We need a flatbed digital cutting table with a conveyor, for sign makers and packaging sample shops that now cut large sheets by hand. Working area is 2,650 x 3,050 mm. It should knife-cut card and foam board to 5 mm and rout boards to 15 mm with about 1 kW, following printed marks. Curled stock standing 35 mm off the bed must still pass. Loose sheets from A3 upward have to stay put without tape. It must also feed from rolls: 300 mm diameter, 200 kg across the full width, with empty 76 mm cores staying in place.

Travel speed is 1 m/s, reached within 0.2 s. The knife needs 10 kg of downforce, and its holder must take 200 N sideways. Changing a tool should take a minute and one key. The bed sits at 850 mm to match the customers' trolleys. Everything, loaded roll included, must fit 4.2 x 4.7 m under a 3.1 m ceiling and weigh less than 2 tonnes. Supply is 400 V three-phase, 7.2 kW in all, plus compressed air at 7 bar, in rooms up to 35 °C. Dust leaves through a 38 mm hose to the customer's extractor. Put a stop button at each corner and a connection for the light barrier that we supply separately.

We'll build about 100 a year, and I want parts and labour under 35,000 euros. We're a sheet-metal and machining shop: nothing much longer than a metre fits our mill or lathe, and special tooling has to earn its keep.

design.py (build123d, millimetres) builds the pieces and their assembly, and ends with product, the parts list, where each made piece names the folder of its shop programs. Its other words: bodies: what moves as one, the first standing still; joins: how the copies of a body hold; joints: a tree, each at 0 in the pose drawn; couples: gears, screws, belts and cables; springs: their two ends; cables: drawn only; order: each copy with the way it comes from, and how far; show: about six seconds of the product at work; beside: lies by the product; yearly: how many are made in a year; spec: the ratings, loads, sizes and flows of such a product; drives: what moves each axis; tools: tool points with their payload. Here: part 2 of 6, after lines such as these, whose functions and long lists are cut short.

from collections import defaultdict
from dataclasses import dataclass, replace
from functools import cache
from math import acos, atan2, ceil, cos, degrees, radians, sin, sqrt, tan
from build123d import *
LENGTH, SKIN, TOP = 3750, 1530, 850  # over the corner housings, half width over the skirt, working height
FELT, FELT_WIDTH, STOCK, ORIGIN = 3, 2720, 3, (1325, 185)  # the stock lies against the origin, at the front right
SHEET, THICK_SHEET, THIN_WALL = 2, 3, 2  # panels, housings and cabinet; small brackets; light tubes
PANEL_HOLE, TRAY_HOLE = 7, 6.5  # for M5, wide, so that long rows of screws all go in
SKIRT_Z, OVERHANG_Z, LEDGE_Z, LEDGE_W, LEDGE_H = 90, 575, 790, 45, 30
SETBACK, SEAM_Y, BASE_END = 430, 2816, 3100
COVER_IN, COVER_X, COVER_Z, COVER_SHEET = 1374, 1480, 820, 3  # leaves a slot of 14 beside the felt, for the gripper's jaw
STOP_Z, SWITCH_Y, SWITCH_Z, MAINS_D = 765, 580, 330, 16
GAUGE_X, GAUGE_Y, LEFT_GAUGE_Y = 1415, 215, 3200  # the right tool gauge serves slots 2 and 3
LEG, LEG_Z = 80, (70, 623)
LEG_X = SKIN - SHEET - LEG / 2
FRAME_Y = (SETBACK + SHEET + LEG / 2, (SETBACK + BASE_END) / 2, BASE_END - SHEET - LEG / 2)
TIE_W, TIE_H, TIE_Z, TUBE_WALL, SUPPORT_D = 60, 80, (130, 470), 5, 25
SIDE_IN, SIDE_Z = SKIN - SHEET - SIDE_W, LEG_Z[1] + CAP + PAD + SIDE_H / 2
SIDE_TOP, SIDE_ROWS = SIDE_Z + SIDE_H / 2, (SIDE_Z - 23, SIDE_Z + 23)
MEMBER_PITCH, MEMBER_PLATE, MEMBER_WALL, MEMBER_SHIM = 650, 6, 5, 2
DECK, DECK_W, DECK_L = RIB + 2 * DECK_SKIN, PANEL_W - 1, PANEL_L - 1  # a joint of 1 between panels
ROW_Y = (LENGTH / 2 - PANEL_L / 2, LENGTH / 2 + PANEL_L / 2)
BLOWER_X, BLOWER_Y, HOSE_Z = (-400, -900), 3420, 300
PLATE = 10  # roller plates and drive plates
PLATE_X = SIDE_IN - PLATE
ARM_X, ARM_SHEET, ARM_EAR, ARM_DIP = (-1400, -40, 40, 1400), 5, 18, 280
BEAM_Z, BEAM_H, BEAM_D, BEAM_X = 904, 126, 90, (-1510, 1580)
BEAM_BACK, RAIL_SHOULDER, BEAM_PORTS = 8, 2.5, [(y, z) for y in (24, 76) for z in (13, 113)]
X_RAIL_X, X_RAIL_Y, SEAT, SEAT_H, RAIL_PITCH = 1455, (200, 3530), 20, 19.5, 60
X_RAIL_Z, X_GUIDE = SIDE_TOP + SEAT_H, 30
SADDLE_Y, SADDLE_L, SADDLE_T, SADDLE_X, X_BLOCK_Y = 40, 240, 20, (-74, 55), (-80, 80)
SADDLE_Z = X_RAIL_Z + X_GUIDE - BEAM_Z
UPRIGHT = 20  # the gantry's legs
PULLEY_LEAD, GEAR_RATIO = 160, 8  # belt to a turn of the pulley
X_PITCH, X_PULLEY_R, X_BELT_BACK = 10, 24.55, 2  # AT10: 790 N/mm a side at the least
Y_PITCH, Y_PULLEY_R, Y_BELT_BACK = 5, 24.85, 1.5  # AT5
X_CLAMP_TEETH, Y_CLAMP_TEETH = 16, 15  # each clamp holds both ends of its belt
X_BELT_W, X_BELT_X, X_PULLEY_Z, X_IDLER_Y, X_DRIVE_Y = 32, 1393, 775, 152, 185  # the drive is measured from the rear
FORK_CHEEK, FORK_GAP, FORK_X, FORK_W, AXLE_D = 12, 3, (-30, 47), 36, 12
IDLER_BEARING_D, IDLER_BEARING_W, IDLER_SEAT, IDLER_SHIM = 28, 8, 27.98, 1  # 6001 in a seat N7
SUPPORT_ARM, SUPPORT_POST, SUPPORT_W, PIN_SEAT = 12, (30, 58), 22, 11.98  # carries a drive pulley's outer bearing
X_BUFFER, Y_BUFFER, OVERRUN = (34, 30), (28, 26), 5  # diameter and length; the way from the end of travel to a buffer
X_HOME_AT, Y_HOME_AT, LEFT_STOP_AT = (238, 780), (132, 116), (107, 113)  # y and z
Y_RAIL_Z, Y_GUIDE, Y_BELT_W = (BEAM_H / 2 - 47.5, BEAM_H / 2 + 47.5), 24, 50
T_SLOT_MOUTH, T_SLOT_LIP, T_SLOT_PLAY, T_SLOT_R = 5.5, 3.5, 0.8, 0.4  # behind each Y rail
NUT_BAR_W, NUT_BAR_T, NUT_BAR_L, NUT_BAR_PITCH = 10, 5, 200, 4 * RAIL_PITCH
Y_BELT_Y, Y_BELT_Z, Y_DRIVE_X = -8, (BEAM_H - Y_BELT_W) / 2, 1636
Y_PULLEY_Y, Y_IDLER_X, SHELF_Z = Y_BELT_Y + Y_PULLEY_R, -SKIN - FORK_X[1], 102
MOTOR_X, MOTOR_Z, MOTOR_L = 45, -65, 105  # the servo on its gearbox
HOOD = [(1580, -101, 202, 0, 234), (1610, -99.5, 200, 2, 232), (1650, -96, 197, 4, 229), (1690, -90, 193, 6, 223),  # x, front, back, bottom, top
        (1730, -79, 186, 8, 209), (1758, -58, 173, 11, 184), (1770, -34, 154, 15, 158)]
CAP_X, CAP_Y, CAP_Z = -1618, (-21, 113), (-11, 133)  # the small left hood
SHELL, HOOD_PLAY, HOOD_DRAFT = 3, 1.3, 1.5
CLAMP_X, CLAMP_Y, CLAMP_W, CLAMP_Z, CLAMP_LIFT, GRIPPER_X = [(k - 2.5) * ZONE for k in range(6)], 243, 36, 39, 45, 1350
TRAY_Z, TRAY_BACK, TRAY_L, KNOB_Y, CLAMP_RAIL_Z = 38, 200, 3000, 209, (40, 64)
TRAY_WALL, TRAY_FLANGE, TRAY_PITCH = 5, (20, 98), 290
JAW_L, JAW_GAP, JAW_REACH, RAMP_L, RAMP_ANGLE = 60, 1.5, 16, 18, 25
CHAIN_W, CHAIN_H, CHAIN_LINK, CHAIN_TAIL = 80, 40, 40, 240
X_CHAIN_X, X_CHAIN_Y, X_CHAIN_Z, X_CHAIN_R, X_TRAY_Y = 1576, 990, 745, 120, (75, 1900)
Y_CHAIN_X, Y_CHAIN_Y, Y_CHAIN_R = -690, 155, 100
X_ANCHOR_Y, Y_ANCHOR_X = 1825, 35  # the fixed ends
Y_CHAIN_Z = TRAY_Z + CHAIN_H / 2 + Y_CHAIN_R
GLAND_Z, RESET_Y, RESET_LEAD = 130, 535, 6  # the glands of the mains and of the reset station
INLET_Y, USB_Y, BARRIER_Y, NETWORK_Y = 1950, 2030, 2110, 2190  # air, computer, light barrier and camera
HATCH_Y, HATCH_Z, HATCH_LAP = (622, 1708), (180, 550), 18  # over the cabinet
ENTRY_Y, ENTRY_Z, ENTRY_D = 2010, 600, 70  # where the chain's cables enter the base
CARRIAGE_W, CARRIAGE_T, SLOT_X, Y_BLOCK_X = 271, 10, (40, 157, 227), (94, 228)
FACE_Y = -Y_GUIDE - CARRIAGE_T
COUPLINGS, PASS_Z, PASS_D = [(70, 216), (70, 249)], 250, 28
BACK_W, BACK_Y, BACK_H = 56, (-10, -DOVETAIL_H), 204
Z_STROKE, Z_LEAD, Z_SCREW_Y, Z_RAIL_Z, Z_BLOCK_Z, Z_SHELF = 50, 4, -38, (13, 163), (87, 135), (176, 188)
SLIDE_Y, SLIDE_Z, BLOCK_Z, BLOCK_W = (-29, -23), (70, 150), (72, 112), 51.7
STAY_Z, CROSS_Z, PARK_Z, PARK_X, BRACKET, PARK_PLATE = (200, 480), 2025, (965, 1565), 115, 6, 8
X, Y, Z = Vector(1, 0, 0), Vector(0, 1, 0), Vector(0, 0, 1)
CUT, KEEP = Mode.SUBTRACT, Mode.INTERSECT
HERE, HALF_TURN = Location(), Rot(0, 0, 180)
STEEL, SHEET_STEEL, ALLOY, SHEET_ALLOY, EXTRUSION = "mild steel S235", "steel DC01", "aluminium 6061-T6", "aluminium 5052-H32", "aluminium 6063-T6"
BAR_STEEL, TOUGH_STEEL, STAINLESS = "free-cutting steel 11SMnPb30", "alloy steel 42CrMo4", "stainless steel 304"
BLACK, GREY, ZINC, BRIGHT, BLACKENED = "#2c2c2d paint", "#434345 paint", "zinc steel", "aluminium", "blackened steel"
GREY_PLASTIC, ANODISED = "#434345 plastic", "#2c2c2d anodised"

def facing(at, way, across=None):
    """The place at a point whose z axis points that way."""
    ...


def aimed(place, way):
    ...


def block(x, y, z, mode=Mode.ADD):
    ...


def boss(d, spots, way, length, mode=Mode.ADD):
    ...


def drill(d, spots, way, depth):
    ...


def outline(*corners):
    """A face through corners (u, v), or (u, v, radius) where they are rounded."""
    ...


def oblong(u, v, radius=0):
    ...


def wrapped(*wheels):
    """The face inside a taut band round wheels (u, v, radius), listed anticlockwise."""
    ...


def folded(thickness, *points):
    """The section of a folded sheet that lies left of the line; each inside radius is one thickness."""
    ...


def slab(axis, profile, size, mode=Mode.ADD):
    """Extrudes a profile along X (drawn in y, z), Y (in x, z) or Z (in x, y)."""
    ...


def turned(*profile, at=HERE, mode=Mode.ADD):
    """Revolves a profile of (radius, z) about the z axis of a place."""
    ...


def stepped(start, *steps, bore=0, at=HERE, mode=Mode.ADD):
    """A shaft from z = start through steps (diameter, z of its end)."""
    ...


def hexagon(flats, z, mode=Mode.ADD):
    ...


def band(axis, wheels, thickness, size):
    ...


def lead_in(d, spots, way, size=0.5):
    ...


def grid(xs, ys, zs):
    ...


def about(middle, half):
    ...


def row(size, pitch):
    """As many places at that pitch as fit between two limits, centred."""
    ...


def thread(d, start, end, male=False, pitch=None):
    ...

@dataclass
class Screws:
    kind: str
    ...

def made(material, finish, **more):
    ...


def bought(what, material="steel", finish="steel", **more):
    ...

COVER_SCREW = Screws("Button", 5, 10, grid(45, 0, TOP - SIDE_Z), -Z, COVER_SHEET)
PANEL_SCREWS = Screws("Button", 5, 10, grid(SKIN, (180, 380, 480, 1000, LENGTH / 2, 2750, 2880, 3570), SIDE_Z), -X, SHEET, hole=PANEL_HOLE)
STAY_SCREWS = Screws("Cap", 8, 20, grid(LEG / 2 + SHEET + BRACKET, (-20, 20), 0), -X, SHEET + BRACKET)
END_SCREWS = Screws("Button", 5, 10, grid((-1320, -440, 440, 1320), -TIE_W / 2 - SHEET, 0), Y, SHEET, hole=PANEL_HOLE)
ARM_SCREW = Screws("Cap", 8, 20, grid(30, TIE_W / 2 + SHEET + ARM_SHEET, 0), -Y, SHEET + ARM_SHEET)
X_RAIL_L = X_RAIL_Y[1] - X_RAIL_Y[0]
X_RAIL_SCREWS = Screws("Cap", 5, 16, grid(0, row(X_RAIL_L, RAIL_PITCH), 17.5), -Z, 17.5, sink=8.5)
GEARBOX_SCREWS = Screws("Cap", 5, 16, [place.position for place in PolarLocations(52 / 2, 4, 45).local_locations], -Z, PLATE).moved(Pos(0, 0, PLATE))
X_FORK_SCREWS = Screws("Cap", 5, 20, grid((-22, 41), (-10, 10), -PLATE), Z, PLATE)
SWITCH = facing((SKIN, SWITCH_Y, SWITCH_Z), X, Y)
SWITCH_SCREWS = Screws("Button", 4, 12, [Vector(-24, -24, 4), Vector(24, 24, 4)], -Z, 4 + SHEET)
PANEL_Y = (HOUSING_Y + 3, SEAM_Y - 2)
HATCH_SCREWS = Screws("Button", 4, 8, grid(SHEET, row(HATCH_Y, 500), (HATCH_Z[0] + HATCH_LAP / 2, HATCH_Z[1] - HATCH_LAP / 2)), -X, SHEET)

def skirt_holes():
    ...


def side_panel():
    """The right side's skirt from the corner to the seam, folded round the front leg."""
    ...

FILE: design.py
@made(EXTRUSION, ANODISED)
def make_ledge():
    """Stiffens the side panel's top edge; the gantry's saddle runs over it."""
    with BuildPart() as part:
        slab(Y, outline((0, 0), (LEDGE_W, 0), (LEDGE_W, SHEET), (SHEET, SHEET), (SHEET, LEDGE_H), (0, LEDGE_H)), PANEL_Y[1] - PANEL_Y[0])
    return part.part


@made(SHEET_STEEL, BLACK)
def make_right_panel():
    with BuildPart() as part:
        side_panel()
        drill(22.5, grid(0, (SWITCH_Y, USB_Y, NETWORK_Y), SWITCH_Z), -X, SHEET)
        EARTH_SCREW.moved(Pos(-SKIN, 0, 0) * PANEL_EARTH).clear()
        drill(25.5, [(0, SWITCH_Y, GLAND_Z)], -X, SHEET)
        drill(12.5, [(0, RESET_Y, GLAND_Z), *grid(0, (INLET_Y, BARRIER_Y), SWITCH_Z)], -X, SHEET)
        slab(X, oblong(*[(low + HATCH_LAP, high - HATCH_LAP) for low, high in (HATCH_Y, HATCH_Z)], 10), (-SHEET, 0), CUT)
        HATCH_SCREWS.seat_nuts(SHEET)
        drill(ENTRY_D, [(0, ENTRY_Y, ENTRY_Z)], -X, SHEET)
        SWITCH_SCREWS.moved(Pos(-SKIN, 0, 0) * SWITCH).clear()
        STAY_SCREWS.moved(*[Pos(LEG_X - SKIN, FRAME_Y[1], z) for z in STAY_Z]).clear()
    return part.part


@made(SHEET_STEEL, BLACK)
def make_service_hatch():
    with BuildPart() as part:
        slab(X, oblong(HATCH_Y, HATCH_Z, 10), (0, SHEET))
        HATCH_SCREWS.clear()
    return part.part


@made(SHEET_STEEL, BLACK)
def make_left_panel():
    with BuildPart() as part:
        side_panel()
        mirror(about=Plane.YZ, mode=Mode.REPLACE)
    return part.part


def tail_panel():
    slab(Y, folded(SHEET, (0, SKIRT_Z), (0, LEDGE_Z), (-SHEET - LEDGE_W, LEDGE_Z)), (SEAM_Y + 2, LENGTH - PANEL_Y[0]))
    skirt_holes()
    slab(X, oblong((BASE_END, LENGTH), (0, OVERHANG_Z), 10), (-SHEET, 0), CUT)


@made(SHEET_STEEL, BLACK)
def make_right_tail_panel():
    with BuildPart() as part:
        tail_panel()
    return part.part


@made(SHEET_STEEL, BLACK)
def make_left_tail_panel():
    with BuildPart() as part:
        tail_panel()
        mirror(about=Plane.YZ, mode=Mode.REPLACE)
    return part.part


def end_panel():
    slab(Y, oblong(2 * LEG_X - LEG - 16, (LEG_Z[0], TIE_Z[1] + TIE_H / 2 + 10), 3), (-TIE_W / 2 - SHEET, -TIE_W / 2))
    END_SCREWS.moved(*[Pos(0, 0, z) for z in TIE_Z]).clear()


@made(SHEET_STEEL, BLACK)
def make_front_panel():
    with BuildPart() as part:
        end_panel()
    return part.part


@made(SHEET_STEEL, BLACK)
def make_rear_panel():
    with BuildPart() as part:
        end_panel()
        ARM_SCREW.moved(*[HALF_TURN * Pos(x, 0, z) for x in ARM_X for z in TIE_Z]).clear()
        for x in BLOWER_X:  # ways for the vacuum hoses and blower cables
            slab(Y, oblong(about(-x, 110), about(HOSE_Z, 110), 30), (-TIE_W, 0), CUT)
    return part.part


GAUGE, LEFT_GAUGE = Pos(GAUGE_X, GAUGE_Y, TOP), Pos(GAUGE_X, LENGTH - LEFT_GAUGE_Y, TOP)  # each seen from its own end of the table
GAUGE_SCREWS = Screws("Cap", 3, 8, grid(0, (-22, 22), 4), -Z, 4)


def side_cover(gauge=None):
    slab(Y, folded(COVER_SHEET, (COVER_X - SIDE_IN, COVER_Z - TOP), (COVER_X - SIDE_IN, 0), (COVER_IN - SIDE_IN, 0)), DECK_L)
    drill(7, COVER_SCREW.moved(*[Pos(0, k * MEMBER_PITCH, SIDE_Z - TOP) for k in (-1, 0, 1)]).spots, -Z, COVER_SHEET)  # wide, for the shimmed members
    if gauge is not None:
        place = Pos(-SIDE_IN, -ROW_Y[0], -TOP) * gauge
        GAUGE_SCREWS.moved(place).tap(COVER_SHEET)
        drill(9, [place.position], -Z, COVER_SHEET)


@made(SHEET_STEEL, GREY)
def make_side_cover():
    with BuildPart() as part:
        side_cover()
    return part.part


@made(SHEET_STEEL, GREY)
def make_gauge_cover():
    with BuildPart() as part:
        side_cover(GAUGE)
    return part.part


@made(SHEET_STEEL, GREY)
def make_left_gauge_cover():
    with BuildPart() as part:
        side_cover(LEFT_GAUGE)
    return part.part


@bought("fork light barrier 24 V, tool gauge", "ABS", "black plastic")
def make_tool_gauge():
    with BuildPart() as part:
        slab(Z, oblong(40, 56, 6), (0, 4))
        block(40, 30, (4, 14))
        block(20, 30, (5, 14), CUT)
        GAUGE_SCREWS.clear()
    return part.part


STOP_UNIT = "emergency stop 22 mm, head 40, turn to release, 2 NC"


@bought(STOP_UNIT, "PA6", "yellow plastic", threads=[thread(22, (0, 0, 0), (0, 0, -16), male=True, pitch=1)])
def make_stop_switch():
    with BuildPart() as part:
        slab(Z, oblong(46, 46, 2), (0, 1.5))
        stepped(-45, (20, -16), (22, 0), (29, 13))
        drill(16.2, [(0, 0, 13)], -Z, 20)
    return part.part


@bought(STOP_UNIT, "PA6", "red plastic")
def make_stop_button():
    with BuildPart() as part:
        turned((0, 0), (8, 0), (8, 18), (17, 18), (18, 28), (20, 28), (20, 33, 3), (0, 35))
    return part.part


@bought("panel nut M22 x 1", "PA6", "black plastic", threads=[thread(22, (0, 0, 0), (0, 0, 6), pitch=1)])
def make_panel_nut():
    with BuildPart() as part:
        hexagon(27, (0, 6))
        Hole(22 / 2)
    return part.part


SWITCH_UNIT = "padlockable rotary handle with plate for a main switch"


@bought("main switch 400 V 32 A, 4 poles", "PA6", "grey plastic", grams=220, threads=SWITCH_SCREWS.threads(8))
def make_main_switch():
    with BuildPart() as part:
        block(60, 60, (-SHEET - 62, -SHEET))
        drill(8.2, [(0, 0, -SHEET)], -Z, 20)
        SWITCH_SCREWS.tap(8)
    return part.part


@bought(SWITCH_UNIT, "PA6", "yellow plastic")
def make_switch_plate():
    with BuildPart() as part:
        slab(Z, oblong(66, 66, 4), (0, 4))
        Hole(8.2 / 2)
        SWITCH_SCREWS.clear()
    return part.part


@bought(SWITCH_UNIT, "PA6", "red plastic")
def make_switch_handle():
    with BuildPart() as part:
        stepped(-2, (8, 4.2), (50, 16))
        block(5, 5, (-18, -2))  # square shaft, into the switch's rotor
        slab(Z, oblong(12, 56, 4), (16, 34))
    return part.part


@bought("cable gland M25 x 1.5 for cable 9 to 17", "PA6", "black plastic", threads=[thread(25, (0, 0, 0), (0, 0, -10), male=True, pitch=1.5)])
def make_cable_gland():
    with BuildPart() as part:
        turned((0, -10), (12.5, -10), (12.5, 0), (14, 0), (14, 28, 5), (0, 28))
        for z in ((0, 5), (12, 20)):
            hexagon(33, z)
        Hole(MAINS_D / 2)
    return part.part


@bought("lock nut M25 x 1.5 for a cable gland", "PA6", "black plastic", threads=[thread(25, (0, 0, 0), (0, 0, 6), pitch=1.5)])
def make_gland_nut():
    with BuildPart() as part:
        hexagon(32, (0, 6))
        Hole(25 / 2)
    return part.part


@bought("USB B panel socket M22 x 1", "PA6", "black plastic", threads=[thread(22, (0, 0, 0), (0, 0, -16), male=True, pitch=1)])
def make_computer_socket():
    with BuildPart() as part:
        stepped(-28, (18, -16), (22, 0), (29, 4))
        block(8.5, 7.8, (-5, 4), CUT)
    return part.part


@bought("RJ45 panel socket M22 x 1", "PA6", "black plastic", threads=[thread(22, (0, 0, 0), (0, 0, -16), male=True, pitch=1)])
def make_network_socket():
    with BuildPart() as part:
        stepped(-28, (18, -16), (22, 0), (29, 4))
        block(11.9, 8.4, (-10, 4), CUT)
    return part.part


@bought("cable gland M12 x 1.5 for cable 3 to 7", "PA6", "black plastic", threads=[thread(12, (0, 0, 0), (0, 0, -8), male=True, pitch=1.5)])
def make_reset_gland():
    with BuildPart() as part:
        turned((0, -8), (6, -8), (6, 0), (7, 0), (7, 20, 3), (0, 20))
        for z in ((0, 4), (8, 15)):
            hexagon(15, z)
        Hole(RESET_LEAD / 2)
    return part.part


@bought("lock nut M12 x 1.5 for a cable gland", "PA6", "black plastic", threads=[thread(12, (0, 0, 0), (0, 0, 5), pitch=1.5)])
def make_reset_gland_nut():
    with BuildPart() as part:
        hexagon(17, (0, 5))
        Hole(12 / 2)
    return part.part


RESET_UNIT = "reset station: push button 22 mm, 1 NO, in a box with cord grip"  # its lead reaches outside the light barrier


@bought(RESET_UNIT, "PC", "grey plastic", grams=140)
def make_reset_box():
    with BuildPart() as part:
        slab(Z, oblong(68, 68, 6), (0, 53))
        stepped(53, (29, 63))
        boss(15, [(0, -34, 20)], -Y, 20)
        drill(22.2, [(0, 0, 63)], -Z, 14)
    return part.part


@bought(RESET_UNIT, "PA6", "#2a4fb0 plastic")
def make_reset_button():
    with BuildPart() as part:
        stepped(53, (22, 63))
    return part.part


def grommet(hole):
    stepped(-SHEET - 2, (hole + 3, -SHEET), (hole, 0), (hole + 8, 2), bore=hole - 8)


@bought("rubber grommet for a 70 hole", "rubber", "black rubber")
def make_grommet():
    with BuildPart() as part:
        grommet(ENTRY_D)
    return part.part


@bought("rubber grommet for a 28 hole", "rubber", "black rubber")
def make_cable_bush():
    with BuildPart() as part:
        grommet(PASS_D)
    return part.part


@made(SHEET_STEEL, BLACK)
def make_x_chain_tray():
    floor, lip = X_CHAIN_Z - X_CHAIN_R - CHAIN_H / 2 - SHEET, X_CHAIN_X + CHAIN_W / 2 + 1 + SHEET - SKIN
    with BuildPart() as part:
        slab(Y, folded(SHEET, (0, SIDE_Z + 15), (0, floor), (lip, floor), (lip, floor + 35)), X_TRAY_Y)
        slab(X, oblong((0, PANEL_Y[0]), (SIDE_ROWS[0] - 12, TOP), 5), (0, SHEET), CUT)  # frees the corner housing's screws
        PANEL_SCREWS.seen_from(Pos(SKIN - SHEET, 0, 0)).clear()
        ANCHOR_SCREWS.moved(Pos(-SKIN, 0, 0) * X_ANCHOR).seat_nuts(SHEET)
    return part.part


@bought("self-adhesive polyamide glide strip 30 x 3", "PA6", "black plastic")
def make_glide_strip():
    with BuildPart() as part:
        block((0, 3), X_TRAY_Y, 30)  # keeps the chain off the screw heads
    return part.part


# ======== Profile rails and their blocks

def rail_section(width, height):
    half = [(width / 2, 0), (width / 2, 0.4 * height), (0.4 * width, 0.5 * height), (0.4 * width, 0.65 * height), (width / 2, 0.75 * height), (width / 2, height)]
    return outline(*half, *[(-u, v) for u, v in half[::-1]])


def guide_block(width, length, z, rail, screws, depth):
    """A steel body between two wiper caps, along y."""
    block(width, 0.68 * length, z)
    block(width - 1, length, (z[0], z[1] - 0.7))
    slab(Y, rail_section(*rail), length, CUT)
    screws.tap(depth)


X_GUIDE_UNIT, Y_GUIDE_UNIT, Z_GUIDE_UNIT = "linear guide HGR20 with blocks HGH20CA", "linear guide EGR15 with blocks EGH15CA", "linear guide MGN12 with blocks MGN12H"
X_BLOCK_SCREWS = Screws("Cap", 5, 20, grid((-16, 16), (-18, 18), SADDLE_T), -Z, SADDLE_T, sink=5.5)
Y_BLOCK_SCREWS = Screws("Cap", 4, 10, grid((-13, 13), (-13, 13), Y_GUIDE + CARRIAGE_T), -Z, CARRIAGE_T, sink=4.5)
Z_BLOCK_SCREWS = Screws("Cap", 3, 6, grid((-10, 10), (-10, 10), BACK_Y[0] - SLIDE_Y[0]), -Z, 6, sink=3)
Y_RAIL_L, Z_RAIL_L = BEAM_X[1] - BEAM_X[0] - 4, Z_RAIL_Z[1] - Z_RAIL_Z[0]
Y_RAIL_SCREWS = Screws("Cap", 4, 16, grid(0, row(Y_RAIL_L, RAIL_PITCH), 12.5), -Z, 12.5, sink=5)
Z_RAIL_SCREWS = Screws("Cap", 3, 8, grid(0, row((5 - Z_RAIL_L / 2, Z_RAIL_L / 2), 25), 8), -Z, 8, sink=4.5)
Y_RAILS = [facing((sum(BEAM_X) / 2, 0, z), -Y, -Z) for z in Y_RAIL_Z]
NUT_BARS = [Pos(0, y, -T_SLOT_LIP) for y in row(Y_RAIL_L, NUT_BAR_PITCH)]  # along one rail
Y_BLOCKS = [facing((x, 0, z), -Y, -Z) for z in Y_RAIL_Z for x in Y_BLOCK_X]
Z_RAIL, *Z_BLOCKS = [facing((0, BACK_Y[0], z), -Y, X) for z in (sum(Z_RAIL_Z) / 2, *Z_BLOCK_Z)]


@bought(X_GUIDE_UNIT)
def make_x_rail():
    with BuildPart() as part:
        slab(Y, rail_section(20, 17.5), X_RAIL_L)
        X_RAIL_SCREWS.clear()
    return part.part


@bought(X_GUIDE_UNIT, grams=300, threads=X_BLOCK_SCREWS.moved(Pos(0, 0, X_GUIDE)).threads(7))
def make_x_block():
    with BuildPart() as part:
        guide_block(44, 77.5, (4.6, X_GUIDE), (20, 17.5), X_BLOCK_SCREWS.moved(Pos(0, 0, X_GUIDE)), 7)
    return part.part


@bought(Y_GUIDE_UNIT)
def make_y_rail():
    with BuildPart() as part:
        slab(Y, rail_section(15, 12.5), Y_RAIL_L)
        Y_RAIL_SCREWS.clear()
    return part.part


@bought(Y_GUIDE_UNIT, grams=150, threads=Y_BLOCK_SCREWS.threads(6))
def make_y_block():
    with BuildPart() as part:
        guide_block(34, 57, (4.5, Y_GUIDE), (15, 12.5), Y_BLOCK_SCREWS, 6)
    return part.part


@bought(Z_GUIDE_UNIT)
def make_z_rail():
    with BuildPart() as part:
        slab(Y, rail_section(12, 8), Z_RAIL_L)
        Z_RAIL_SCREWS.clear()
    return part.part


@bought(Z_GUIDE_UNIT, grams=54, threads=Z_BLOCK_SCREWS.threads(4))
def make_z_block():
    with BuildPart() as part:
        guide_block(27, 45.4, (3, 13), (12, 8), Z_BLOCK_SCREWS, 4)
    return part.part


# ======== The drive set of X (two) and Y (one), about the gearbox's output flange

GEARBOX_UNIT, SERVO_UNIT = "bevel planetary gearbox size 60, 8:1", "AC servo motor 230 V 400 W, 1.27 N m, 3000 rpm, with 17 bit encoder"
SERVO = facing((MOTOR_X, 0, MOTOR_Z), X, Y)
SERVO_SCREWS = Screws("Cap", 5, 16, [place.position for place in PolarLocations(70 / 2, 4, 45).local_locations], -Z, 8).moved(Pos(0, 0, 8))
SHAFT_D, KEY, KEY_Z = 14, 5, (13, 38)  # DIN 6885
X_PULLEY_FROM, Y_PULLEY_FROM = X_BELT_X - PLATE_X, SHELF_Z - Y_BELT_Z - Y_BELT_W
X_PULLEY_END, Y_PULLEY_END = X_PULLEY_FROM + X_BELT_W + 2, Y_PULLEY_FROM + Y_BELT_W + 2
X_ARM, Y_ARM = [(end + 1, end + 1 + SUPPORT_ARM) for end in (X_PULLEY_END, Y_PULLEY_END)]
X_SUPPORT_SCREWS = Screws("Cap", 6, 70, grid(about(sum(SUPPORT_POST) / 2, 6), 0, X_ARM[1]), -Z, X_ARM[1] - PLATE)
HUB_SCREW = Screws("Cap", 4, 12, grid(11, -30, -11), Y, 30.75, sink=25)  # closes the gearbox's slit hub on the motor shaft
PULLEY_SCREW = Screws("Set", 5, 10, grid(-SHAFT_D / 2 - 10, 0, 18), X)


@bought(GEARBOX_UNIT, finish=BLACKENED, grams=1100, threads=GEARBOX_SCREWS.threads(8) + SERVO_SCREWS.moved(SERVO).threads(10))
def make_gearbox():
    with BuildPart() as part:
        stepped(MOTOR_Z + 30, (59, 0), (40, 3))
        slab(X, oblong(60, about(MOTOR_Z, 30), 3), (-30, MOTOR_X))
        stepped(MOTOR_Z, (27, -50), (12, -32), (41, -11), (17.1, 3), mode=CUT)
        stepped(-MOTOR_X, (26.2, -19), (37, -3), (50.05, 0), at=SERVO, mode=CUT)
        HUB_SCREW.moved(SERVO).clear()
        GEARBOX_SCREWS.tap(8)
        SERVO_SCREWS.moved(SERVO).tap(10)
    return part.part


def bevel_wheel(apex):
    turned((0, apex + 6.3), (6, apex + 6.3), (13, apex + 13.3), (0, apex + 13.3))


@bought(GEARBOX_UNIT, grams=350)
def make_gearbox_output():
    with BuildPart() as part:
        bevel_wheel(MOTOR_Z)
        stepped(MOTOR_Z + 13, (10, -31), (40, -12), (17, 5), (SHAFT_D, 40))
        block((4, 9), KEY, KEY_Z, CUT)
    return part.part


@bought(GEARBOX_UNIT, grams=200, threads=HUB_SCREW.threads(9))
def make_gearbox_input():
    with BuildPart() as part:
        bevel_wheel(-MOTOR_X)
        stepped(13.3 - MOTOR_X, (26, -18), (36, -5))
        drill(SHAFT_D, [(0, 0, -5)], -Z, 27)
        block((0, 18), 1.5, (-30, -5), CUT)
        HUB_SCREW.clear()
        HUB_SCREW.tap(18)
    return part.part


@bought(SERVO_UNIT, "aluminium", "black paint", grams=950)
def make_servo_motor():
    with BuildPart() as part:
        slab(Z, oblong(60, 60, 3), (0, MOTOR_L))
        for x, y, _ in SERVO_SCREWS.spots:
            block(about(x * 1.1, 8), about(y * 1.1, 8), (8, MOTOR_L), CUT)
        stepped(-3, (50, 0))
        block(18, (30, 42), (70, 96))  # socket of the hybrid cable
        stepped(-3, (SHAFT_D + 0.1, 14), (31, 71), (SHAFT_D + 0.1, 96), mode=CUT)
        SERVO_SCREWS.clear()
    return part.part


@bought(SERVO_UNIT, grams=350)
def make_servo_rotor():
    with BuildPart() as part:
        stepped(-30, (SHAFT_D, 15), (30, 70), (SHAFT_D, 95))
    return part.part


@bought("parallel key DIN 6885 B 5 x 5 x 25")
def make_key():
    with BuildPart() as part:
        block((4, 9), KEY, KEY_Z)
    return part.part


def flanged_wheel(start, width, radius, pitch, bore=0):
    teeth = PULLEY_LEAD // pitch
    stepped(start - 2, (54, start - 0.5), (2 * radius, start + width + 0.5), (54, start + width + 2), bore=bore)
    with Locations((0, 0, start + width / 2)), PolarLocations(radius, teeth, 180 / teeth):
        Box(0.48 * pitch, 0.54 * pitch, width + 1, mode=CUT)


def pulley(start, width, radius, pitch):
    """Keyed on the gearbox's shaft; a bearing in its outer end takes most of the belt's pull."""
    end = [(0, 0, start + width + 2)]
    flanged_wheel(start, width, radius, pitch)
    stepped(PLATE + 2, (38, start))
    drill(SHAFT_D + 0.02, [(0, 0, 0)], Z, 70)
    block((0, 9.3), KEY + 0.02, (0, 70), CUT)
    PULLEY_SCREW.moved(Pos(-10, 0, 0)).tap(25)
    drill(IDLER_SEAT, end, -Z, IDLER_BEARING_W)
    drill(IDLER_BEARING_D - 3, end, -Z, IDLER_BEARING_W + 1)
    lead_in(IDLER_SEAT, end, -Z)


@bought("timing pulley AT10, 16 teeth, for belt 32, bore 14 with keyway, seat 28 N7", "aluminium", BRIGHT, threads=PULLEY_SCREW.threads(10))
def make_x_pulley():
    with BuildPart() as part:
        pulley(X_PULLEY_FROM, X_BELT_W, X_PULLEY_R, X_PITCH)
    return part.part


@bought("timing pulley AT5, 32 teeth, for belt 50, bore 14 with keyway, seat 28 N7", "aluminium", BRIGHT, threads=PULLEY_SCREW.threads(10))
def make_y_pulley():
    with BuildPart() as part:
        pulley(Y_PULLEY_FROM, Y_BELT_W, Y_PULLEY_R, Y_PITCH)
    return part.part


def pin_seat(arm):
    drill(PIN_SEAT, [(0, 0, arm[0])], Z, SUPPORT_ARM)
    lead_in(PIN_SEAT, [(0, 0, arm[1])], -Z)


@made(ALLOY, BRIGHT)
def make_x_pulley_support():
    """Its pin finds the pulley's bearing before its screws are tightened."""
    (near, far), (low, high) = SUPPORT_POST, X_ARM
    with BuildPart() as part:
        slab(Y, outline((near, PLATE), (far, PLATE), (far, high, 2), (-13, high, 2), (-13, low), (near, low, 3.5)), SUPPORT_W)
        pin_seat(X_ARM)
        X_SUPPORT_SCREWS.clear()
    return part.part


@bought("ISO2338 12x20")
def make_support_pin():
    with BuildPart() as part:
        dowel(AXLE_D, 20)
    return part.part


def fork_height(belt):
    return belt + 2 * (FORK_CHEEK + FORK_GAP)


def tension_screws(belt):
    """They draw the idler's axle along the fork's slots."""
    return Screws("Cap", 5, 35, grid(FORK_X[0], 0, (FORK_CHEEK / 2, fork_height(belt) - FORK_CHEEK / 2)), X, -FORK_X[0] - AXLE_D / 2)


def idler_fork(belt):
    height = fork_height(belt)
    slab(Y, oblong(FORK_X, (0, height), 2), FORK_W)
    slab(Y, oblong((-50, 35), (FORK_CHEEK, height - FORK_CHEEK), 7.5), FORK_W, CUT)
    slab(Z, wrapped((-8, 0, AXLE_D / 2 + 0.05), (4, 0, AXLE_D / 2 + 0.05)), (0, height), CUT)
    tension_screws(belt).clear()


def idler_axle(belt):
    height, r = fork_height(belt) - 0.5, AXLE_D / 2 - 0.01
    turned((0, 0.5), (r - 0.5, 0.5), (r, 1), (r, height - 0.5), (r - 0.5, height), (0, height))
    tension_screws(belt).tap(AXLE_D)


def idler_faces(belt):
    """The wheel's two faces, each looking outward."""
    low = FORK_CHEEK + IDLER_SHIM
    return [facing((0, 0, low), -Z), facing((0, 0, fork_height(belt) - low), Z)]


def between_bearings(belt):
    return fork_height(belt) - 2 * (FORK_CHEEK + IDLER_SHIM + IDLER_BEARING_W)


def idler_wheel(belt, radius, pitch):
    flanged_wheel(FORK_CHEEK + FORK_GAP, belt, radius, pitch, IDLER_BEARING_D - 3)
    for face in idler_faces(belt):
        drill(IDLER_SEAT, [face.position], aimed(face, -Z), IDLER_BEARING_W)
        lead_in(IDLER_SEAT, [face.position], aimed(face, -Z))


Y_FORK_SCREWS = Screws("Cap", 6, 25, grid(35, 0, (28, 52)), X, FORK_X[1] - 35)
Y_IDLER = Pos(Y_IDLER_X, Y_PULLEY_Y, Y_BELT_Z - FORK_CHEEK - FORK_GAP)
Y_DRIVE = facing((Y_DRIVE_X, Y_PULLEY_Y, SHELF_Z), -Z, Y)


@made(ALLOY, BRIGHT)
def make_x_idler_fork():
    with BuildPart() as part:
        idler_fork(X_BELT_W)
        X_FORK_SCREWS.tap()
    return part.part


@made(ALLOY, BRIGHT)
def make_y_idler_fork():
    with BuildPart() as part:
        idler_fork(Y_BELT_W)
        Y_FORK_SCREWS.clear()
    return part.part


@made(BAR_STEEL, BLACKENED)
def make_x_idler_axle():
    with BuildPart() as part:
        idler_axle(X_BELT_W)
    return part.part


@made(BAR_STEEL, BLACKENED)
def make_y_idler_axle():
    with BuildPart() as part:
        idler_axle(Y_BELT_W)
    return part.part


@bought(f"idler pulley AT10, 16 teeth, for belt {X_BELT_W}, two seats 28 N7", "aluminium", BRIGHT)
def make_x_idler():
    with BuildPart() as part:
        idler_wheel(X_BELT_W, X_PULLEY_R, X_PITCH)
    return part.part


@bought(f"idler pulley AT5, 32 teeth, for belt {Y_BELT_W}, two seats 28 N7", "aluminium", BRIGHT)
def make_y_idler():
    with BuildPart() as part:
        idler_wheel(Y_BELT_W, Y_PULLEY_R, Y_PITCH)
    return part.part


@bought("ball bearing 6001-2RS")
def make_idler_outer_ring():
    with BuildPart() as part:
        stepped(0, (IDLER_BEARING_D, IDLER_BEARING_W), bore=19)
        for z, way in ((0, Z), (IDLER_BEARING_W, -Z)):
            drill(24.8, [(0, 0, z)], way, 0.3)  # seals
    return part.part


@bought("ball bearing 6001-2RS")
def make_idler_inner_ring():
    with BuildPart() as part:
        stepped(0, (18.8, IDLER_BEARING_W), bore=AXLE_D)
    return part.part


@bought(f"spacer sleeve 12.1 x 16 x {between_bearings(X_BELT_W)}")
def make_x_idler_sleeve():
    with BuildPart() as part:
        stepped(0, (16, between_bearings(X_BELT_W)), bore=AXLE_D + 0.1)
    return part.part


@bought(f"spacer sleeve 12.1 x 16 x {between_bearings(Y_BELT_W)}")
def make_y_idler_sleeve():
    with BuildPart() as part:
        stepped(0, (16, between_bearings(Y_BELT_W)), bore=AXLE_D + 0.1)
    return part.part


@bought("shim ring DIN 988 12 x 18 x 1")
def make_idler_shim():
    with BuildPart() as part:
        stepped(0, (18, IDLER_SHIM), bore=AXLE_D + 0.1)
    return part.part


@bought("toothed belt 32 AT10, steel cord, open length", "TPU", "black rubber", grams=1300)
def make_x_belt():
    with BuildPart() as part:
        band(X, ((X_IDLER_Y, 0, X_PULLEY_R), (LENGTH - X_DRIVE_Y, 0, X_PULLEY_R)), X_BELT_BACK, X_BELT_W)
    return part.part


@bought("toothed belt 50 AT5, steel cord, open length", "TPU", "black rubber", grams=1120)
def make_y_belt():
    with BuildPart() as part:
        band(Z, ((Y_IDLER_X, 0, Y_PULLEY_R), (Y_DRIVE_X, 0, Y_PULLEY_R)), Y_BELT_BACK, Y_BELT_W)
    return part.part

def damper(d, length):
    turned((0, -9), (3, -9), (3, 0), (0.36 * d, 0), (d / 2, 0.3 * length, d / 4), (d / 2, 0.7 * length, d / 4), (0.36 * d, length), (0, length))


@bought("elastomer profile damper 34 x 30, 48 J in 14 mm, with stud M6", "TPU", "black rubber", threads=[thread(6, (0, 0, 0), (0, 0, -9), male=True)])
def make_buffer():
    """Two stop the gantry and its drives from full speed, wherever the carriage stands."""
    with BuildPart() as part:
        damper(*X_BUFFER)
    return part.part


@bought("elastomer profile damper 28 x 26, 30 J in 12 mm, with stud M6", "TPU", "black rubber", threads=[thread(6, (0, 0, 0), (0, 0, -9), male=True)])
def make_y_buffer():
    """Stops the carriage and its drive from full speed."""
    with BuildPart() as part:
        damper(*Y_BUFFER)
    return part.part


# Each home switch looks across its axis, so that an overrun passes it by
@bought("inductive sensor M8 x 1, 36 long, 24 V, range 6 on all metals", finish="chrome", grams=15, threads=[thread(8, (0, 0, 16), (0, 0, -20), male=True, pitch=1)])
def make_home_switch():
    with BuildPart() as part:
        stepped(-24, (6, -20), (8, 16))
    return part.part


@bought("inductive sensor M8 x 1, 70 long, 24 V, range 6 on all metals", finish="chrome", grams=25, threads=[thread(8, (0, 0, 52), (0, 0, -18), male=True, pitch=1)])
def make_x_home_switch():
    with BuildPart() as part:
        stepped(-22, (6, -18), (8, 52))
    return part.part


@bought("ISO4035 M8x1", finish=ZINC)
def make_switch_nut():
    with BuildPart() as part:
        hexagon(13, (0, 4))
        Hole(8 / 2)
    return part.part


# ======== Gantry

SADDLE = Pos(X_RAIL_X, SADDLE_Y, SADDLE_Z)
OTHER_END = Pos(0, 2 * SADDLE_Y, 0) * HALF_TURN  # takes the right saddle to the left
X_CLAMP = Pos(X_BELT_X + X_BELT_W / 2 - X_RAIL_X, 0, X_PULLEY_Z + X_PULLEY_R - BEAM_Z - SADDLE_Z)
X_CLAMP_W, X_CLAMP_L, X_CLAMP_GRIP = X_BELT_W + 14, X_CLAMP_TEETH * X_PITCH, SADDLE_T - X_CLAMP.position.Z
X_CLAMP_SCREWS = Screws("Cap", 4, 25, grid(about(0, X_CLAMP_W / 2 - 4), about(0, X_CLAMP_L / 4), X_CLAMP_GRIP), -Z, X_CLAMP_GRIP)
UPRIGHT_SCREWS = Screws("Cap", 6, 25, grid(SADDLE_X[1] + UPRIGHT, (-85, 0, 85), SADDLE_T / 2), -X, UPRIGHT, sink=6.5)
UPRIGHT_PINS = grid(SADDLE_X[1] + 10, (-45, 45), SADDLE_T / 2)
CRADLE, WASHER = 25, 3
CRADLE_SCREWS = Screws("Cap", 6, 35, grid(SKIN - UPRIGHT / 2, BEAM_D + CRADLE + WASHER, (30, 60, 90)), -Y, CRADLE + WASHER)
LEFT_END_SCREWS = Screws("Cap", 8, 35, [Vector(-SKIN, y, z) for y, z in BEAM_PORTS], X, UPRIGHT)
RIGHT_END_SCREWS = Screws("Cap", 8, 25, [Vector(BEAM_X[1] + PLATE, y, z) for y, z in BEAM_PORTS], -X, PLATE)
DRIVE_SHELF_SCREWS = Screws("Flat", 5, 20, grid(BEAM_X[1], (Y_PULLEY_Y, *about(Y_PULLEY_Y, 13)), SHELF_Z - PLATE / 2), X, PLATE)
SHELF_W, SHELF_BACK, GUARD_Z = 80, BEAM_X[1] + PLATE - Y_DRIVE_X, 20.3
Y_SUPPORT_SCREWS = Screws("Cap", 5, 20, grid((-19, 19), SHELF_BACK + SUPPORT_ARM, sum(Y_ARM) / 2), -Y, SUPPORT_ARM)
GUARD_SCREWS = Screws("Button", 4, 8, grid((Y_DRIVE_X - 30, Y_DRIVE_X + 4), Y_PULLEY_Y + SHELF_W / 2 + SHEET, SHELF_Z - PLATE / 2), -Y, SHEET)
Y_GEARBOX_SCREWS = replace(GEARBOX_SCREWS, kind="Flat")
TRAY_ROWS = grid(row(TRAY_L, TRAY_PITCH), BEAM_D + TRAY_WALL, 28) + grid(row(TRAY_L, 2 * TRAY_PITCH), BEAM_D + TRAY_WALL, 88)
TRAY_SCREWS = Screws("Cap", 5, 12, TRAY_ROWS, -Y, TRAY_WALL, hole=TRAY_HOLE)  # the lower row holds the clamps' push, with 440 N in a screw
HOOD_SCREWS = [Screws("Button", 4, 12, grid(BEAM_X[1] + PLATE / 2, y, (25, 135)), way, SHELL + HOOD_PLAY) for y, way in zip(HOOD[0][1:3], (Y, -Y))]
CAP_SCREWS = Screws("Cap", 4, 12, grid(-SKIN - SHELL, 74, (42, 84)), X, SHELL)
CHAIN_BRACKET_SCREWS = Screws("Cap", 5, 12, grid(SKIN + THICK_SHEET, (30, 60), -73), -X, THICK_SHEET)
CHAIN_END_SCREWS = Screws("Cap", 4, 12, grid(-4, (-22, 22), -34), X, 4)
X_CHAIN_END = Pos(X_CHAIN_X, 0, X_CHAIN_Z + X_CHAIN_R - BEAM_Z) * Rot(0, 0, 90)
Y_CHAIN_END = Pos(0, Y_CHAIN_Y, Y_CHAIN_Z + Y_CHAIN_R)
RIGHT_BUFFER = facing((BEAM_X[1], FACE_Y + CARRIAGE_T / 2, 80), -X)
Y_HOME = Pos(SKIN - UPRIGHT / 2, *Y_HOME_AT)


@made(ALLOY, ANODISED)
def make_saddle():
    recess = (0, X_CLAMP.position.Z + X_BELT_BACK)  # for the belt and its clamp
    with BuildPart() as part:
        slab(Z, oblong(SADDLE_X, SADDLE_L, 3), (0, SADDLE_T))
        block((SADDLE_X[0], -25), SADDLE_L, recess, CUT)
        slab(Z, oblong((SADDLE_X[0], X_CLAMP.position.X + X_CLAMP_W / 2 + 1), X_CLAMP_L + 8, 5), recess, CUT)
        X_BLOCK_SCREWS.moved(*[Pos(0, y, 0) for y in X_BLOCK_Y]).clear()
        X_CLAMP_SCREWS.moved(X_CLAMP).clear()
        UPRIGHT_SCREWS.tap()
        drill(5.98, UPRIGHT_PINS, -X, 22)
        drill(5.8, UPRIGHT_PINS, -X, 24)
    return part.part


@bought("belt clamp plate 32 AT10, 160 long, tapped M4", "aluminium", BRIGHT, threads=X_CLAMP_SCREWS.threads(8))
def make_x_belt_clamp():
    with BuildPart() as part:
        block(X_CLAMP_W, X_CLAMP_L, (-8, 0))
        with GridLocations(0, X_PITCH, 1, X_CLAMP_TEETH):
            Box(X_BELT_W + 1, 0.54 * X_PITCH, 0.48 * X_PITCH, mode=CUT)
        X_CLAMP_SCREWS.tap(8)
    return part.part


def upright(side, *top):
    """A gantry leg: the gusset that is pinned and screwed to the saddle, and above it the given corners."""
    saddle = SADDLE if side > 0 else OTHER_END * SADDLE
    slab(X, outline((-25, -14, 10), (-70, -68, 10), (-70, SADDLE_Z, 3), (145, SADDLE_Z, 3), (145, -68, 10), *top), (side * SKIN, side * (SKIN - UPRIGHT)))
    UPRIGHT_SCREWS.moved(saddle).clear()
    drill(6.02, [(saddle * Pos(pin + X * 10)).position for pin in UPRIGHT_PINS], X * -side, UPRIGHT)


@made(ALLOY, ANODISED)
def make_left_upright():
    back, z = Y_CHAIN_Y - CHAIN_W / 2 - 2, LEFT_STOP_AT[1]
    ear = [(BEAM_D + 2, z - 34, 12), (back, z - 12, 3), (back, BEAM_H, 3)]  # meets the carriage's buffer, and lets the chain pass
    with BuildPart() as part:
        upright(-1, (BEAM_D + 2, -14, 12), *ear, (0, BEAM_H, 3), (0, -8, 9))
        slab(X, oblong((36, 54), about(BEAM_H / 2, 31), 6.5), (-SKIN, UPRIGHT - SKIN), CUT)  # the belt's way back
        LEFT_END_SCREWS.clear()
        Y_FORK_SCREWS.moved(Y_IDLER).tap(UPRIGHT)
        CAP_SCREWS.tap()
    return part.part


@made(ALLOY, ANODISED)
def make_right_upright():
    y, z = Y_HOME_AT
    ear = [(BEAM_D + CRADLE, z - PLATE, 6.5), (y + 10, z - PLATE, 2), (y + 10, z, 2), (BEAM_D, z)]  # for the home switch
    with BuildPart() as part:
        upright(1, (BEAM_D + CRADLE, -20, 12), *ear, (BEAM_D, 0), (0, 0))
        drill(8, [Y_HOME.position], -Z, PLATE)  # M8 x 1
        drill(18, [(SKIN, BEAM_D - 4, 4)], -X, UPRIGHT)  # relief for the beam's corner
        drill(9, CRADLE_SCREWS.mouths(), Y, CRADLE)  # wide, so that the leg can be set 1.5 either way to the gauge of the rails
        CHAIN_BRACKET_SCREWS.tap()
    return part.part


@bought("thick washer DIN 7349 M6", finish=BLACKENED)
def make_cradle_washer():
    with BuildPart() as part:
        stepped(0, (17, WASHER), bore=6.4)
    return part.part


def t_slot(z):
    """The corners of a slot in the beam's front, from its upper lip round to its lower."""
    mouth, room, floor = T_SLOT_MOUTH / 2, (NUT_BAR_W + T_SLOT_PLAY) / 2, T_SLOT_LIP + NUT_BAR_T + T_SLOT_PLAY
    half = [(0, mouth), (T_SLOT_LIP, mouth), (T_SLOT_LIP, room), (floor, room)]
    return [(y, z + side * up, T_SLOT_R) for side in (1, -1) for y, up in half[::side]]


def beam_section():
    """The outside and the cavity of the beam: thick behind the rails and round the screw ports."""
    low = [(6, 30, 2), (10, 24, 2), (32, 22, 6), (36, 6, 3), (64, 6, 3), (68, 22, 6), (BEAM_D - BEAM_BACK, 22, 3)]
    seat = Y_RAIL_Z[0] - 15 / 2
    shoulder = [(0, seat), (-RAIL_SHOULDER, seat, 0.5), (-RAIL_SHOULDER, 0, 2)]  # the lower rail's datum, as extruded: the mill is too short to skim it
    front = [*t_slot(Y_RAIL_Z[1]), *t_slot(Y_RAIL_Z[0]), *shoulder]
    return outline((BEAM_D, 0, 2), (BEAM_D, BEAM_H, 2), (0, BEAM_H, 2), *front), outline(*low, *[(y, BEAM_H - z, r) for y, z, r in low[::-1]])


@made(EXTRUSION, BLACK)
def make_beam():
    outside, cavity = beam_section()
    with BuildPart() as part:
        slab(X, outside, BEAM_X)
        slab(X, cavity, BEAM_X, CUT)
        drill(6.8, LEFT_END_SCREWS.mouths(), X, BEAM_X[1] - BEAM_X[0])
        LEFT_END_SCREWS.tap(18)
        RIGHT_END_SCREWS.tap(18)
        CRADLE_SCREWS.tap(BEAM_BACK)
        TRAY_SCREWS.tap(BEAM_BACK)
    return part.part


@made(STEEL, ZINC)
def make_nut_bar():
    """Takes four screws of a Y rail, and slides in the beam's T-slot to wherever their holes lie."""
    with BuildPart() as part:
        block(NUT_BAR_W, NUT_BAR_L, (-NUT_BAR_T, 0))
        drill(Y_RAIL_SCREWS.d, grid(0, row(NUT_BAR_L, RAIL_PITCH), 0), -Z, NUT_BAR_T)  # M4
    return part.part


def hood_section(front, back, bottom, top, wall=0):
    """Upright in front and behind, under a roof that arches down to the front."""
    front, back, bottom, top = front + wall, back - wall, bottom + wall, top - wall
    with BuildSketch() as section:
        with BuildLine():
            roof = ThreePointArc((back, top - 16), (0.35 * front + 0.65 * back, top), (front, top - 62))
            Polyline(roof @ 1, (front, bottom), (back, bottom), roof @ 0)
        make_face()
        fillet(section.vertices(), 16 - wall)
    return section.face()


@made(ALLOY, ANODISED)
def make_beam_end_plate():
    thickness = (BEAM_X[1], BEAM_X[1] + PLATE)
    with BuildPart() as part:
        slab(X, hood_section(*HOOD[0][1:], SHELL + HOOD_PLAY), thickness)
        for y in about(Y_PULLEY_Y, Y_PULLEY_R + 1):
            slab(X, oblong(about(y, 6), about(BEAM_H / 2, 29), 5), thickness, CUT)
        slab(X, oblong(about(Y_CHAIN_Y, 28), (TRAY_Z, TRAY_Z + CHAIN_H), 10), thickness, CUT)  # cable way
        RIGHT_END_SCREWS.clear()
        DRIVE_SHELF_SCREWS.clear()
        BOND_SCREW.moved(GANTRY_EARTH).tap(PLATE)
        for screws in HOOD_SCREWS:
            screws.tap()
        drill(6, [RIGHT_BUFFER.position], X, PLATE)  # M6
        Y_SUPPORT_SCREWS.moved(Y_DRIVE).tap(PLATE)
    return part.part


@made(ALLOY, BRIGHT)
def make_drive_shelf():
    half = SHELF_W / 2
    with BuildPart() as part:
        slab(Z, outline((-half, SHELF_BACK), (half, SHELF_BACK), (half, 34, 20), (-half, 34, 20)), (0, PLATE))
        Hole(40.05 / 2)
        lead_in(40.05, [(0, 0, 0)], Z)
        Y_GEARBOX_SCREWS.clear()
        for screws in (DRIVE_SHELF_SCREWS, GUARD_SCREWS):
            screws.seen_from(Y_DRIVE).tap()
    return part.part


@made(ALLOY, BRIGHT)
def make_y_pulley_support():
    """A strut from the pulley's outer bearing to the end plate, so that the belt doesn't pry the shelf."""
    foot = SHELF_BACK + SUPPORT_ARM
    half = [(26, SHELF_BACK), (26, foot, 2), (SUPPORT_W / 2, foot, 3.5), (SUPPORT_W / 2, 12, 8)]
    with BuildPart() as part:
        slab(Z, outline(*half, *[(-x, *rest) for x, *rest in half[::-1]]), Y_ARM)
        pin_seat(Y_ARM)
        Y_SUPPORT_SCREWS.clear()
    return part.part


@made(SHEET_STEEL, BLACK)
def make_pulley_guard():
    """Stands between the hood's cable way and the Y pulley."""
    back = Y_PULLEY_Y + SHELF_W / 2 + SHEET
    with BuildPart() as part:
        slab(X, folded(SHEET, (Y_PULLEY_Y - 28, GUARD_Z), (back, GUARD_Z), (back, SHELF_Z + 2)), about(Y_DRIVE_X, 44))
        GUARD_SCREWS.clear()
    return part.part


def right_hood_form(wall=0):
    rim, end = HOOD[0][0], HOOD[-1][0]
    with BuildPart(mode=Mode.PRIVATE) as form:
        loft([Plane.YZ.offset(x - wall * (x - rim) / (end - rim)) * hood_section(*size, wall) for x, *size in HOOD])
    return form.part


def right_hood_moulding():
    rim = HOOD[0][0]
    with BuildPart(mode=Mode.PRIVATE) as moulding:
        add(right_hood_form())
        add(right_hood_form(SHELL), mode=CUT)
        slab(Z, outline((rim - 1, 100), (rim + 110, 112, 8), (rim + 110, 178, 8), (rim - 1, 186)), (-1, 12), CUT)  # cable way
    return moulding.part


@made("ABS", GREY_PLASTIC)
def make_right_hood():
    with BuildPart() as part:
        add(right_hood_moulding())
        for screws in HOOD_SCREWS:
            screws.clear(beyond=1)
    return part.part


def left_hood_form(wall=0):
    """Tapers toward its end, with a well for each screw."""
    (front, back), (low, high) = [(a + wall, b - wall) for a, b in (CAP_Y, CAP_Z)]
    depth = -SKIN - CAP_X
    with BuildPart(mode=Mode.PRIVATE) as form:
        rim = outline((front, low, 16 - wall), (back, low, 16 - wall), (back, high, 22 - wall), (front, high, 30 - wall))
        extrude(Plane((-SKIN, 0, 0), x_dir=Y, z_dir=-X) * rim.mirror(Plane.XZ), depth - wall, dir=-X, taper=HOOD_DRAFT)
        fillet(form.faces().sort_by(Axis.X)[0].edges(), 11 - wall)
        for spot in CAP_SCREWS.spots:
            turned((0, -wall), (4.5 + 0.8 * wall, -wall), (6.5 + 0.8 * wall, depth), (0, depth), at=facing(spot, -X), mode=CUT)
    return form.part


@made("ABS", GREY_PLASTIC)
def make_left_hood():
    with BuildPart() as part:
        add(left_hood_form())
        add(left_hood_form(SHELL), mode=CUT)
        CAP_SCREWS.clear()
    return part.part



def chain_bend(radius):
    """Half a turn of links about y, open toward +x, and the last links that lie in the tray."""
    links = 8
    turned(*[(radius + u * CHAIN_H / 2, v * CHAIN_W / 2) for u, v in ((-1, -1), (1, -1), (1, 1), (-1, 1))], at=Rot(90, 0, 0))
    turned(*[(radius + u * (CHAIN_H / 2 - 2), v * (CHAIN_W / 2 - 4)) for u, v in ((-1, -1), (1, -1), (1, 1), (-1, 1))], at=Rot(90, 0, 0), mode=CUT)
    block((0, 2 * radius), CHAIN_W, 4 * radius, CUT)
    block((0, CHAIN_TAIL), CHAIN_W, about(-radius, CHAIN_H / 2))
    block((0, CHAIN_TAIL), CHAIN_W - 8, about(-radius, CHAIN_H / 2 - 2), CUT)
    pivots = [Rot(0, k * 180 / links, 0) * Pos(0, 0, -radius) for k in range(1, links)] + [Pos(x, 0, -radius) for x in range(CHAIN_LINK, CHAIN_TAIL, CHAIN_LINK)]
    with Locations(*pivots):
        Box(14, CHAIN_W - 8, CHAIN_H + 4, mode=CUT)  # gaps between the cross bars
        with Locations(*grid(0, about(0, CHAIN_W / 2), 0)):
            Box(2, 3, CHAIN_H + 4, mode=CUT)  # seams between the side plates
            Cylinder(6, 3, rotation=(90, 0, 0), mode=CUT)  # pivots


@bought("cable chain 40 x 80, bend radius 120, 59 links of 40", "PA6", "black plastic")
def make_x_chain():
    with BuildPart() as part:
        chain_bend(X_CHAIN_R)
    return part.part


@bought("cable chain 40 x 80, bend radius 100, 50 links of 40", "PA6", "black plastic")
def make_y_chain():
    with BuildPart() as part:
        chain_bend(Y_CHAIN_R)
    return part.part


@bought("end bracket for cable chain 40 x 80", "PA6", "black plastic")
def make_chain_end():
    with BuildPart() as part:
        block((-50, 0), CHAIN_W, CHAIN_H)
        block((-4, 0), CHAIN_W - 16, (-44, 0))
        block((-50, 0), CHAIN_W - 8, CHAIN_H - 4, CUT)
        CHAIN_END_SCREWS.clear()
    return part.part


@bought("ISO4032 M4", finish=ZINC)
def make_chain_nut():
    with BuildPart() as part:
        hexagon(7, (0, 3.2))
        Hole(4 / 2)
    return part.part


ANCHOR_SCREWS = Screws("Button", 4, 6, grid(CHAIN_LINK + 10, (-32, 32), 2 - CHAIN_H / 2), -Z, 2)
X_ANCHOR = Pos(X_CHAIN_X, X_ANCHOR_Y, X_CHAIN_Z - X_CHAIN_R) * Rot(0, 0, 90)
Y_ANCHOR = Pos(Y_ANCHOR_X, Y_CHAIN_Y, Y_CHAIN_Z - Y_CHAIN_R)


@bought("fixed end with strain relief for cable chain 40 x 80", "PA6", "black plastic")
def make_chain_anchor():
    with BuildPart() as part:
        block((0, CHAIN_LINK), CHAIN_W, CHAIN_H)
        block((0, CHAIN_LINK), CHAIN_W - 8, CHAIN_H - 4, CUT)
        block((0, CHAIN_LINK + 20), CHAIN_W, (-CHAIN_H / 2, 2 - CHAIN_H / 2))
        ANCHOR_SCREWS.clear()
    return part.part


@made(SHEET_STEEL, BLACK)
def make_chain_bracket():
    with BuildPart() as part:
        slab(Z, folded(THICK_SHEET, (0, 72), (0, 0), (84, 0)), (-86, -60))
        CHAIN_BRACKET_SCREWS.seen_from(Pos(SKIN, 0, 0)).clear()
        CHAIN_END_SCREWS.moved(Pos(-SKIN, 0, 0) * X_CHAIN_END * Pos(THICK_SHEET, 0, 0)).clear()
    return part.part


def tray_section():
    """The Y chain's trough behind the beam, with the T rail for the clamps on its back."""
    (low, high), guide, back, floor = CLAMP_RAIL_Z, Y_CHAIN_Y - CHAIN_W / 2 - 1, TRAY_BACK, TRAY_Z - TRAY_WALL
    rail = [(back, low + 8), (back + 6, low + 8), (back + 6, low), (back + 12, low), (back + 12, high), (back + 6, high), (back + 6, high - 8), (back, high - 8)]
    trough = [(back, 70), (back - 4, 70), (back - 4, TRAY_Z), (guide, TRAY_Z), (guide, 54), (guide - 4, 54), (guide - 4, TRAY_Z)]
    face, (foot, top) = BEAM_D + TRAY_WALL, TRAY_FLANGE
    flange = [(face, TRAY_Z), (face, top), (BEAM_D, top), (BEAM_D, foot), (face, foot), (face, floor)]
    return outline(*[(*p, 0.5) for p in [(back, floor), *rail, *trough, *flange]])


@made(EXTRUSION, ANODISED)
def make_y_chain_tray():
    with BuildPart() as part:
        slab(X, tray_section(), TRAY_L)
        TRAY_SCREWS.clear()
        ANCHOR_SCREWS.moved(Y_ANCHOR).tap(TRAY_WALL)
    return part.part


# ======== Material clamps and belt grippers

CYLINDER_UNIT = "pneumatic cylinder 20 x 50, single acting, spring return, nose M22 x 1.5"  # 5 of its stroke are left when the foot meets the felt
JAW_Y, CLAMP_TOP, FOOT_Z = 231, 76, TOP + CLAMP_LIFT - BEAM_Z
JAW_SCREWS = Screws("Cap", 4, 10, grid(CLAMP_W / 2 + THICK_SHEET, (JAW_Y - 23, JAW_Y - 9), 30), -X, THICK_SHEET)


def clamp_section():
    (low, high), back = CLAMP_RAIL_Z, TRAY_BACK + 1
    slot = [(back, high - 7.7), (back + 4.7, high - 7.7), (back + 4.7, high + 0.4), (back + 11.3, high + 0.4), (back + 11.3, low), (back + 4.7, low), (back + 4.7, low + 7.7), (back, low + 7.7)]
    return outline((back, 22, 1), (261, 22, 2), (261, CLAMP_Z, 2), (222, CLAMP_Z, 4), (222, CLAMP_TOP, 2), (back, CLAMP_TOP, 1), *[(*p, 0.4) for p in slot])


def clamp_body():
    slab(X, clamp_section(), CLAMP_W)
    drill(22, [(0, CLAMP_Y, CLAMP_Z)], -Z, 20)  # M22 x 1.5
    drill(5, [(0, KNOB_Y, CLAMP_TOP)], -Z, 13)  # M5


@made(EXTRUSION, ANODISED)
def make_clamp_body():
    with BuildPart() as part:
        clamp_body()
    return part.part


@made(EXTRUSION, ANODISED)
def make_gripper_body():
    with BuildPart() as part:
        clamp_body()
        JAW_SCREWS.tap()
        mirror(about=Plane.YZ, mode=KEEP)
    return part.part


@made(STAINLESS, "stainless steel")
def make_gripper_jaw():
    """Reaches under the felt's edge, as the anvil for the gripper's foot. It runs clear of the felt, and a ramp at each end lifts an edge that droops."""
    anvil, fall = TOP - FELT - JAW_GAP - BEAM_Z, Vector(RAMP_L, 0).rotate(Axis.Z, -RAMP_ANGLE)
    ramp = [(JAW_L / 2 + 3 + fall.X, anvil + fall.Y), (JAW_L / 2 + 3, anvil)]
    with BuildPart() as part:
        slab(Y, folded(THICK_SHEET, (CLAMP_W / 2, CLAMP_Z), (CLAMP_W / 2, anvil), (-JAW_REACH, anvil)), JAW_L)
        slab(X, folded(THICK_SHEET, *ramp, *[(-y, z) for y, z in ramp[::-1]]), (-JAW_REACH, 8))
        JAW_SCREWS.seen_from(Pos(0, JAW_Y, 0)).clear()
        mirror(about=Plane.XZ, mode=KEEP)
    return part.part


@bought("knurled thumb screw M5 x 16", finish="#2a4fb0 plastic", threads=[thread(5, (0, 0, 0), (0, 0, 16), male=True)])
def make_clamp_knob():
    with BuildPart() as part:
        stepped(0, (5, 16), (10, 26), (18, 34))
    return part.part
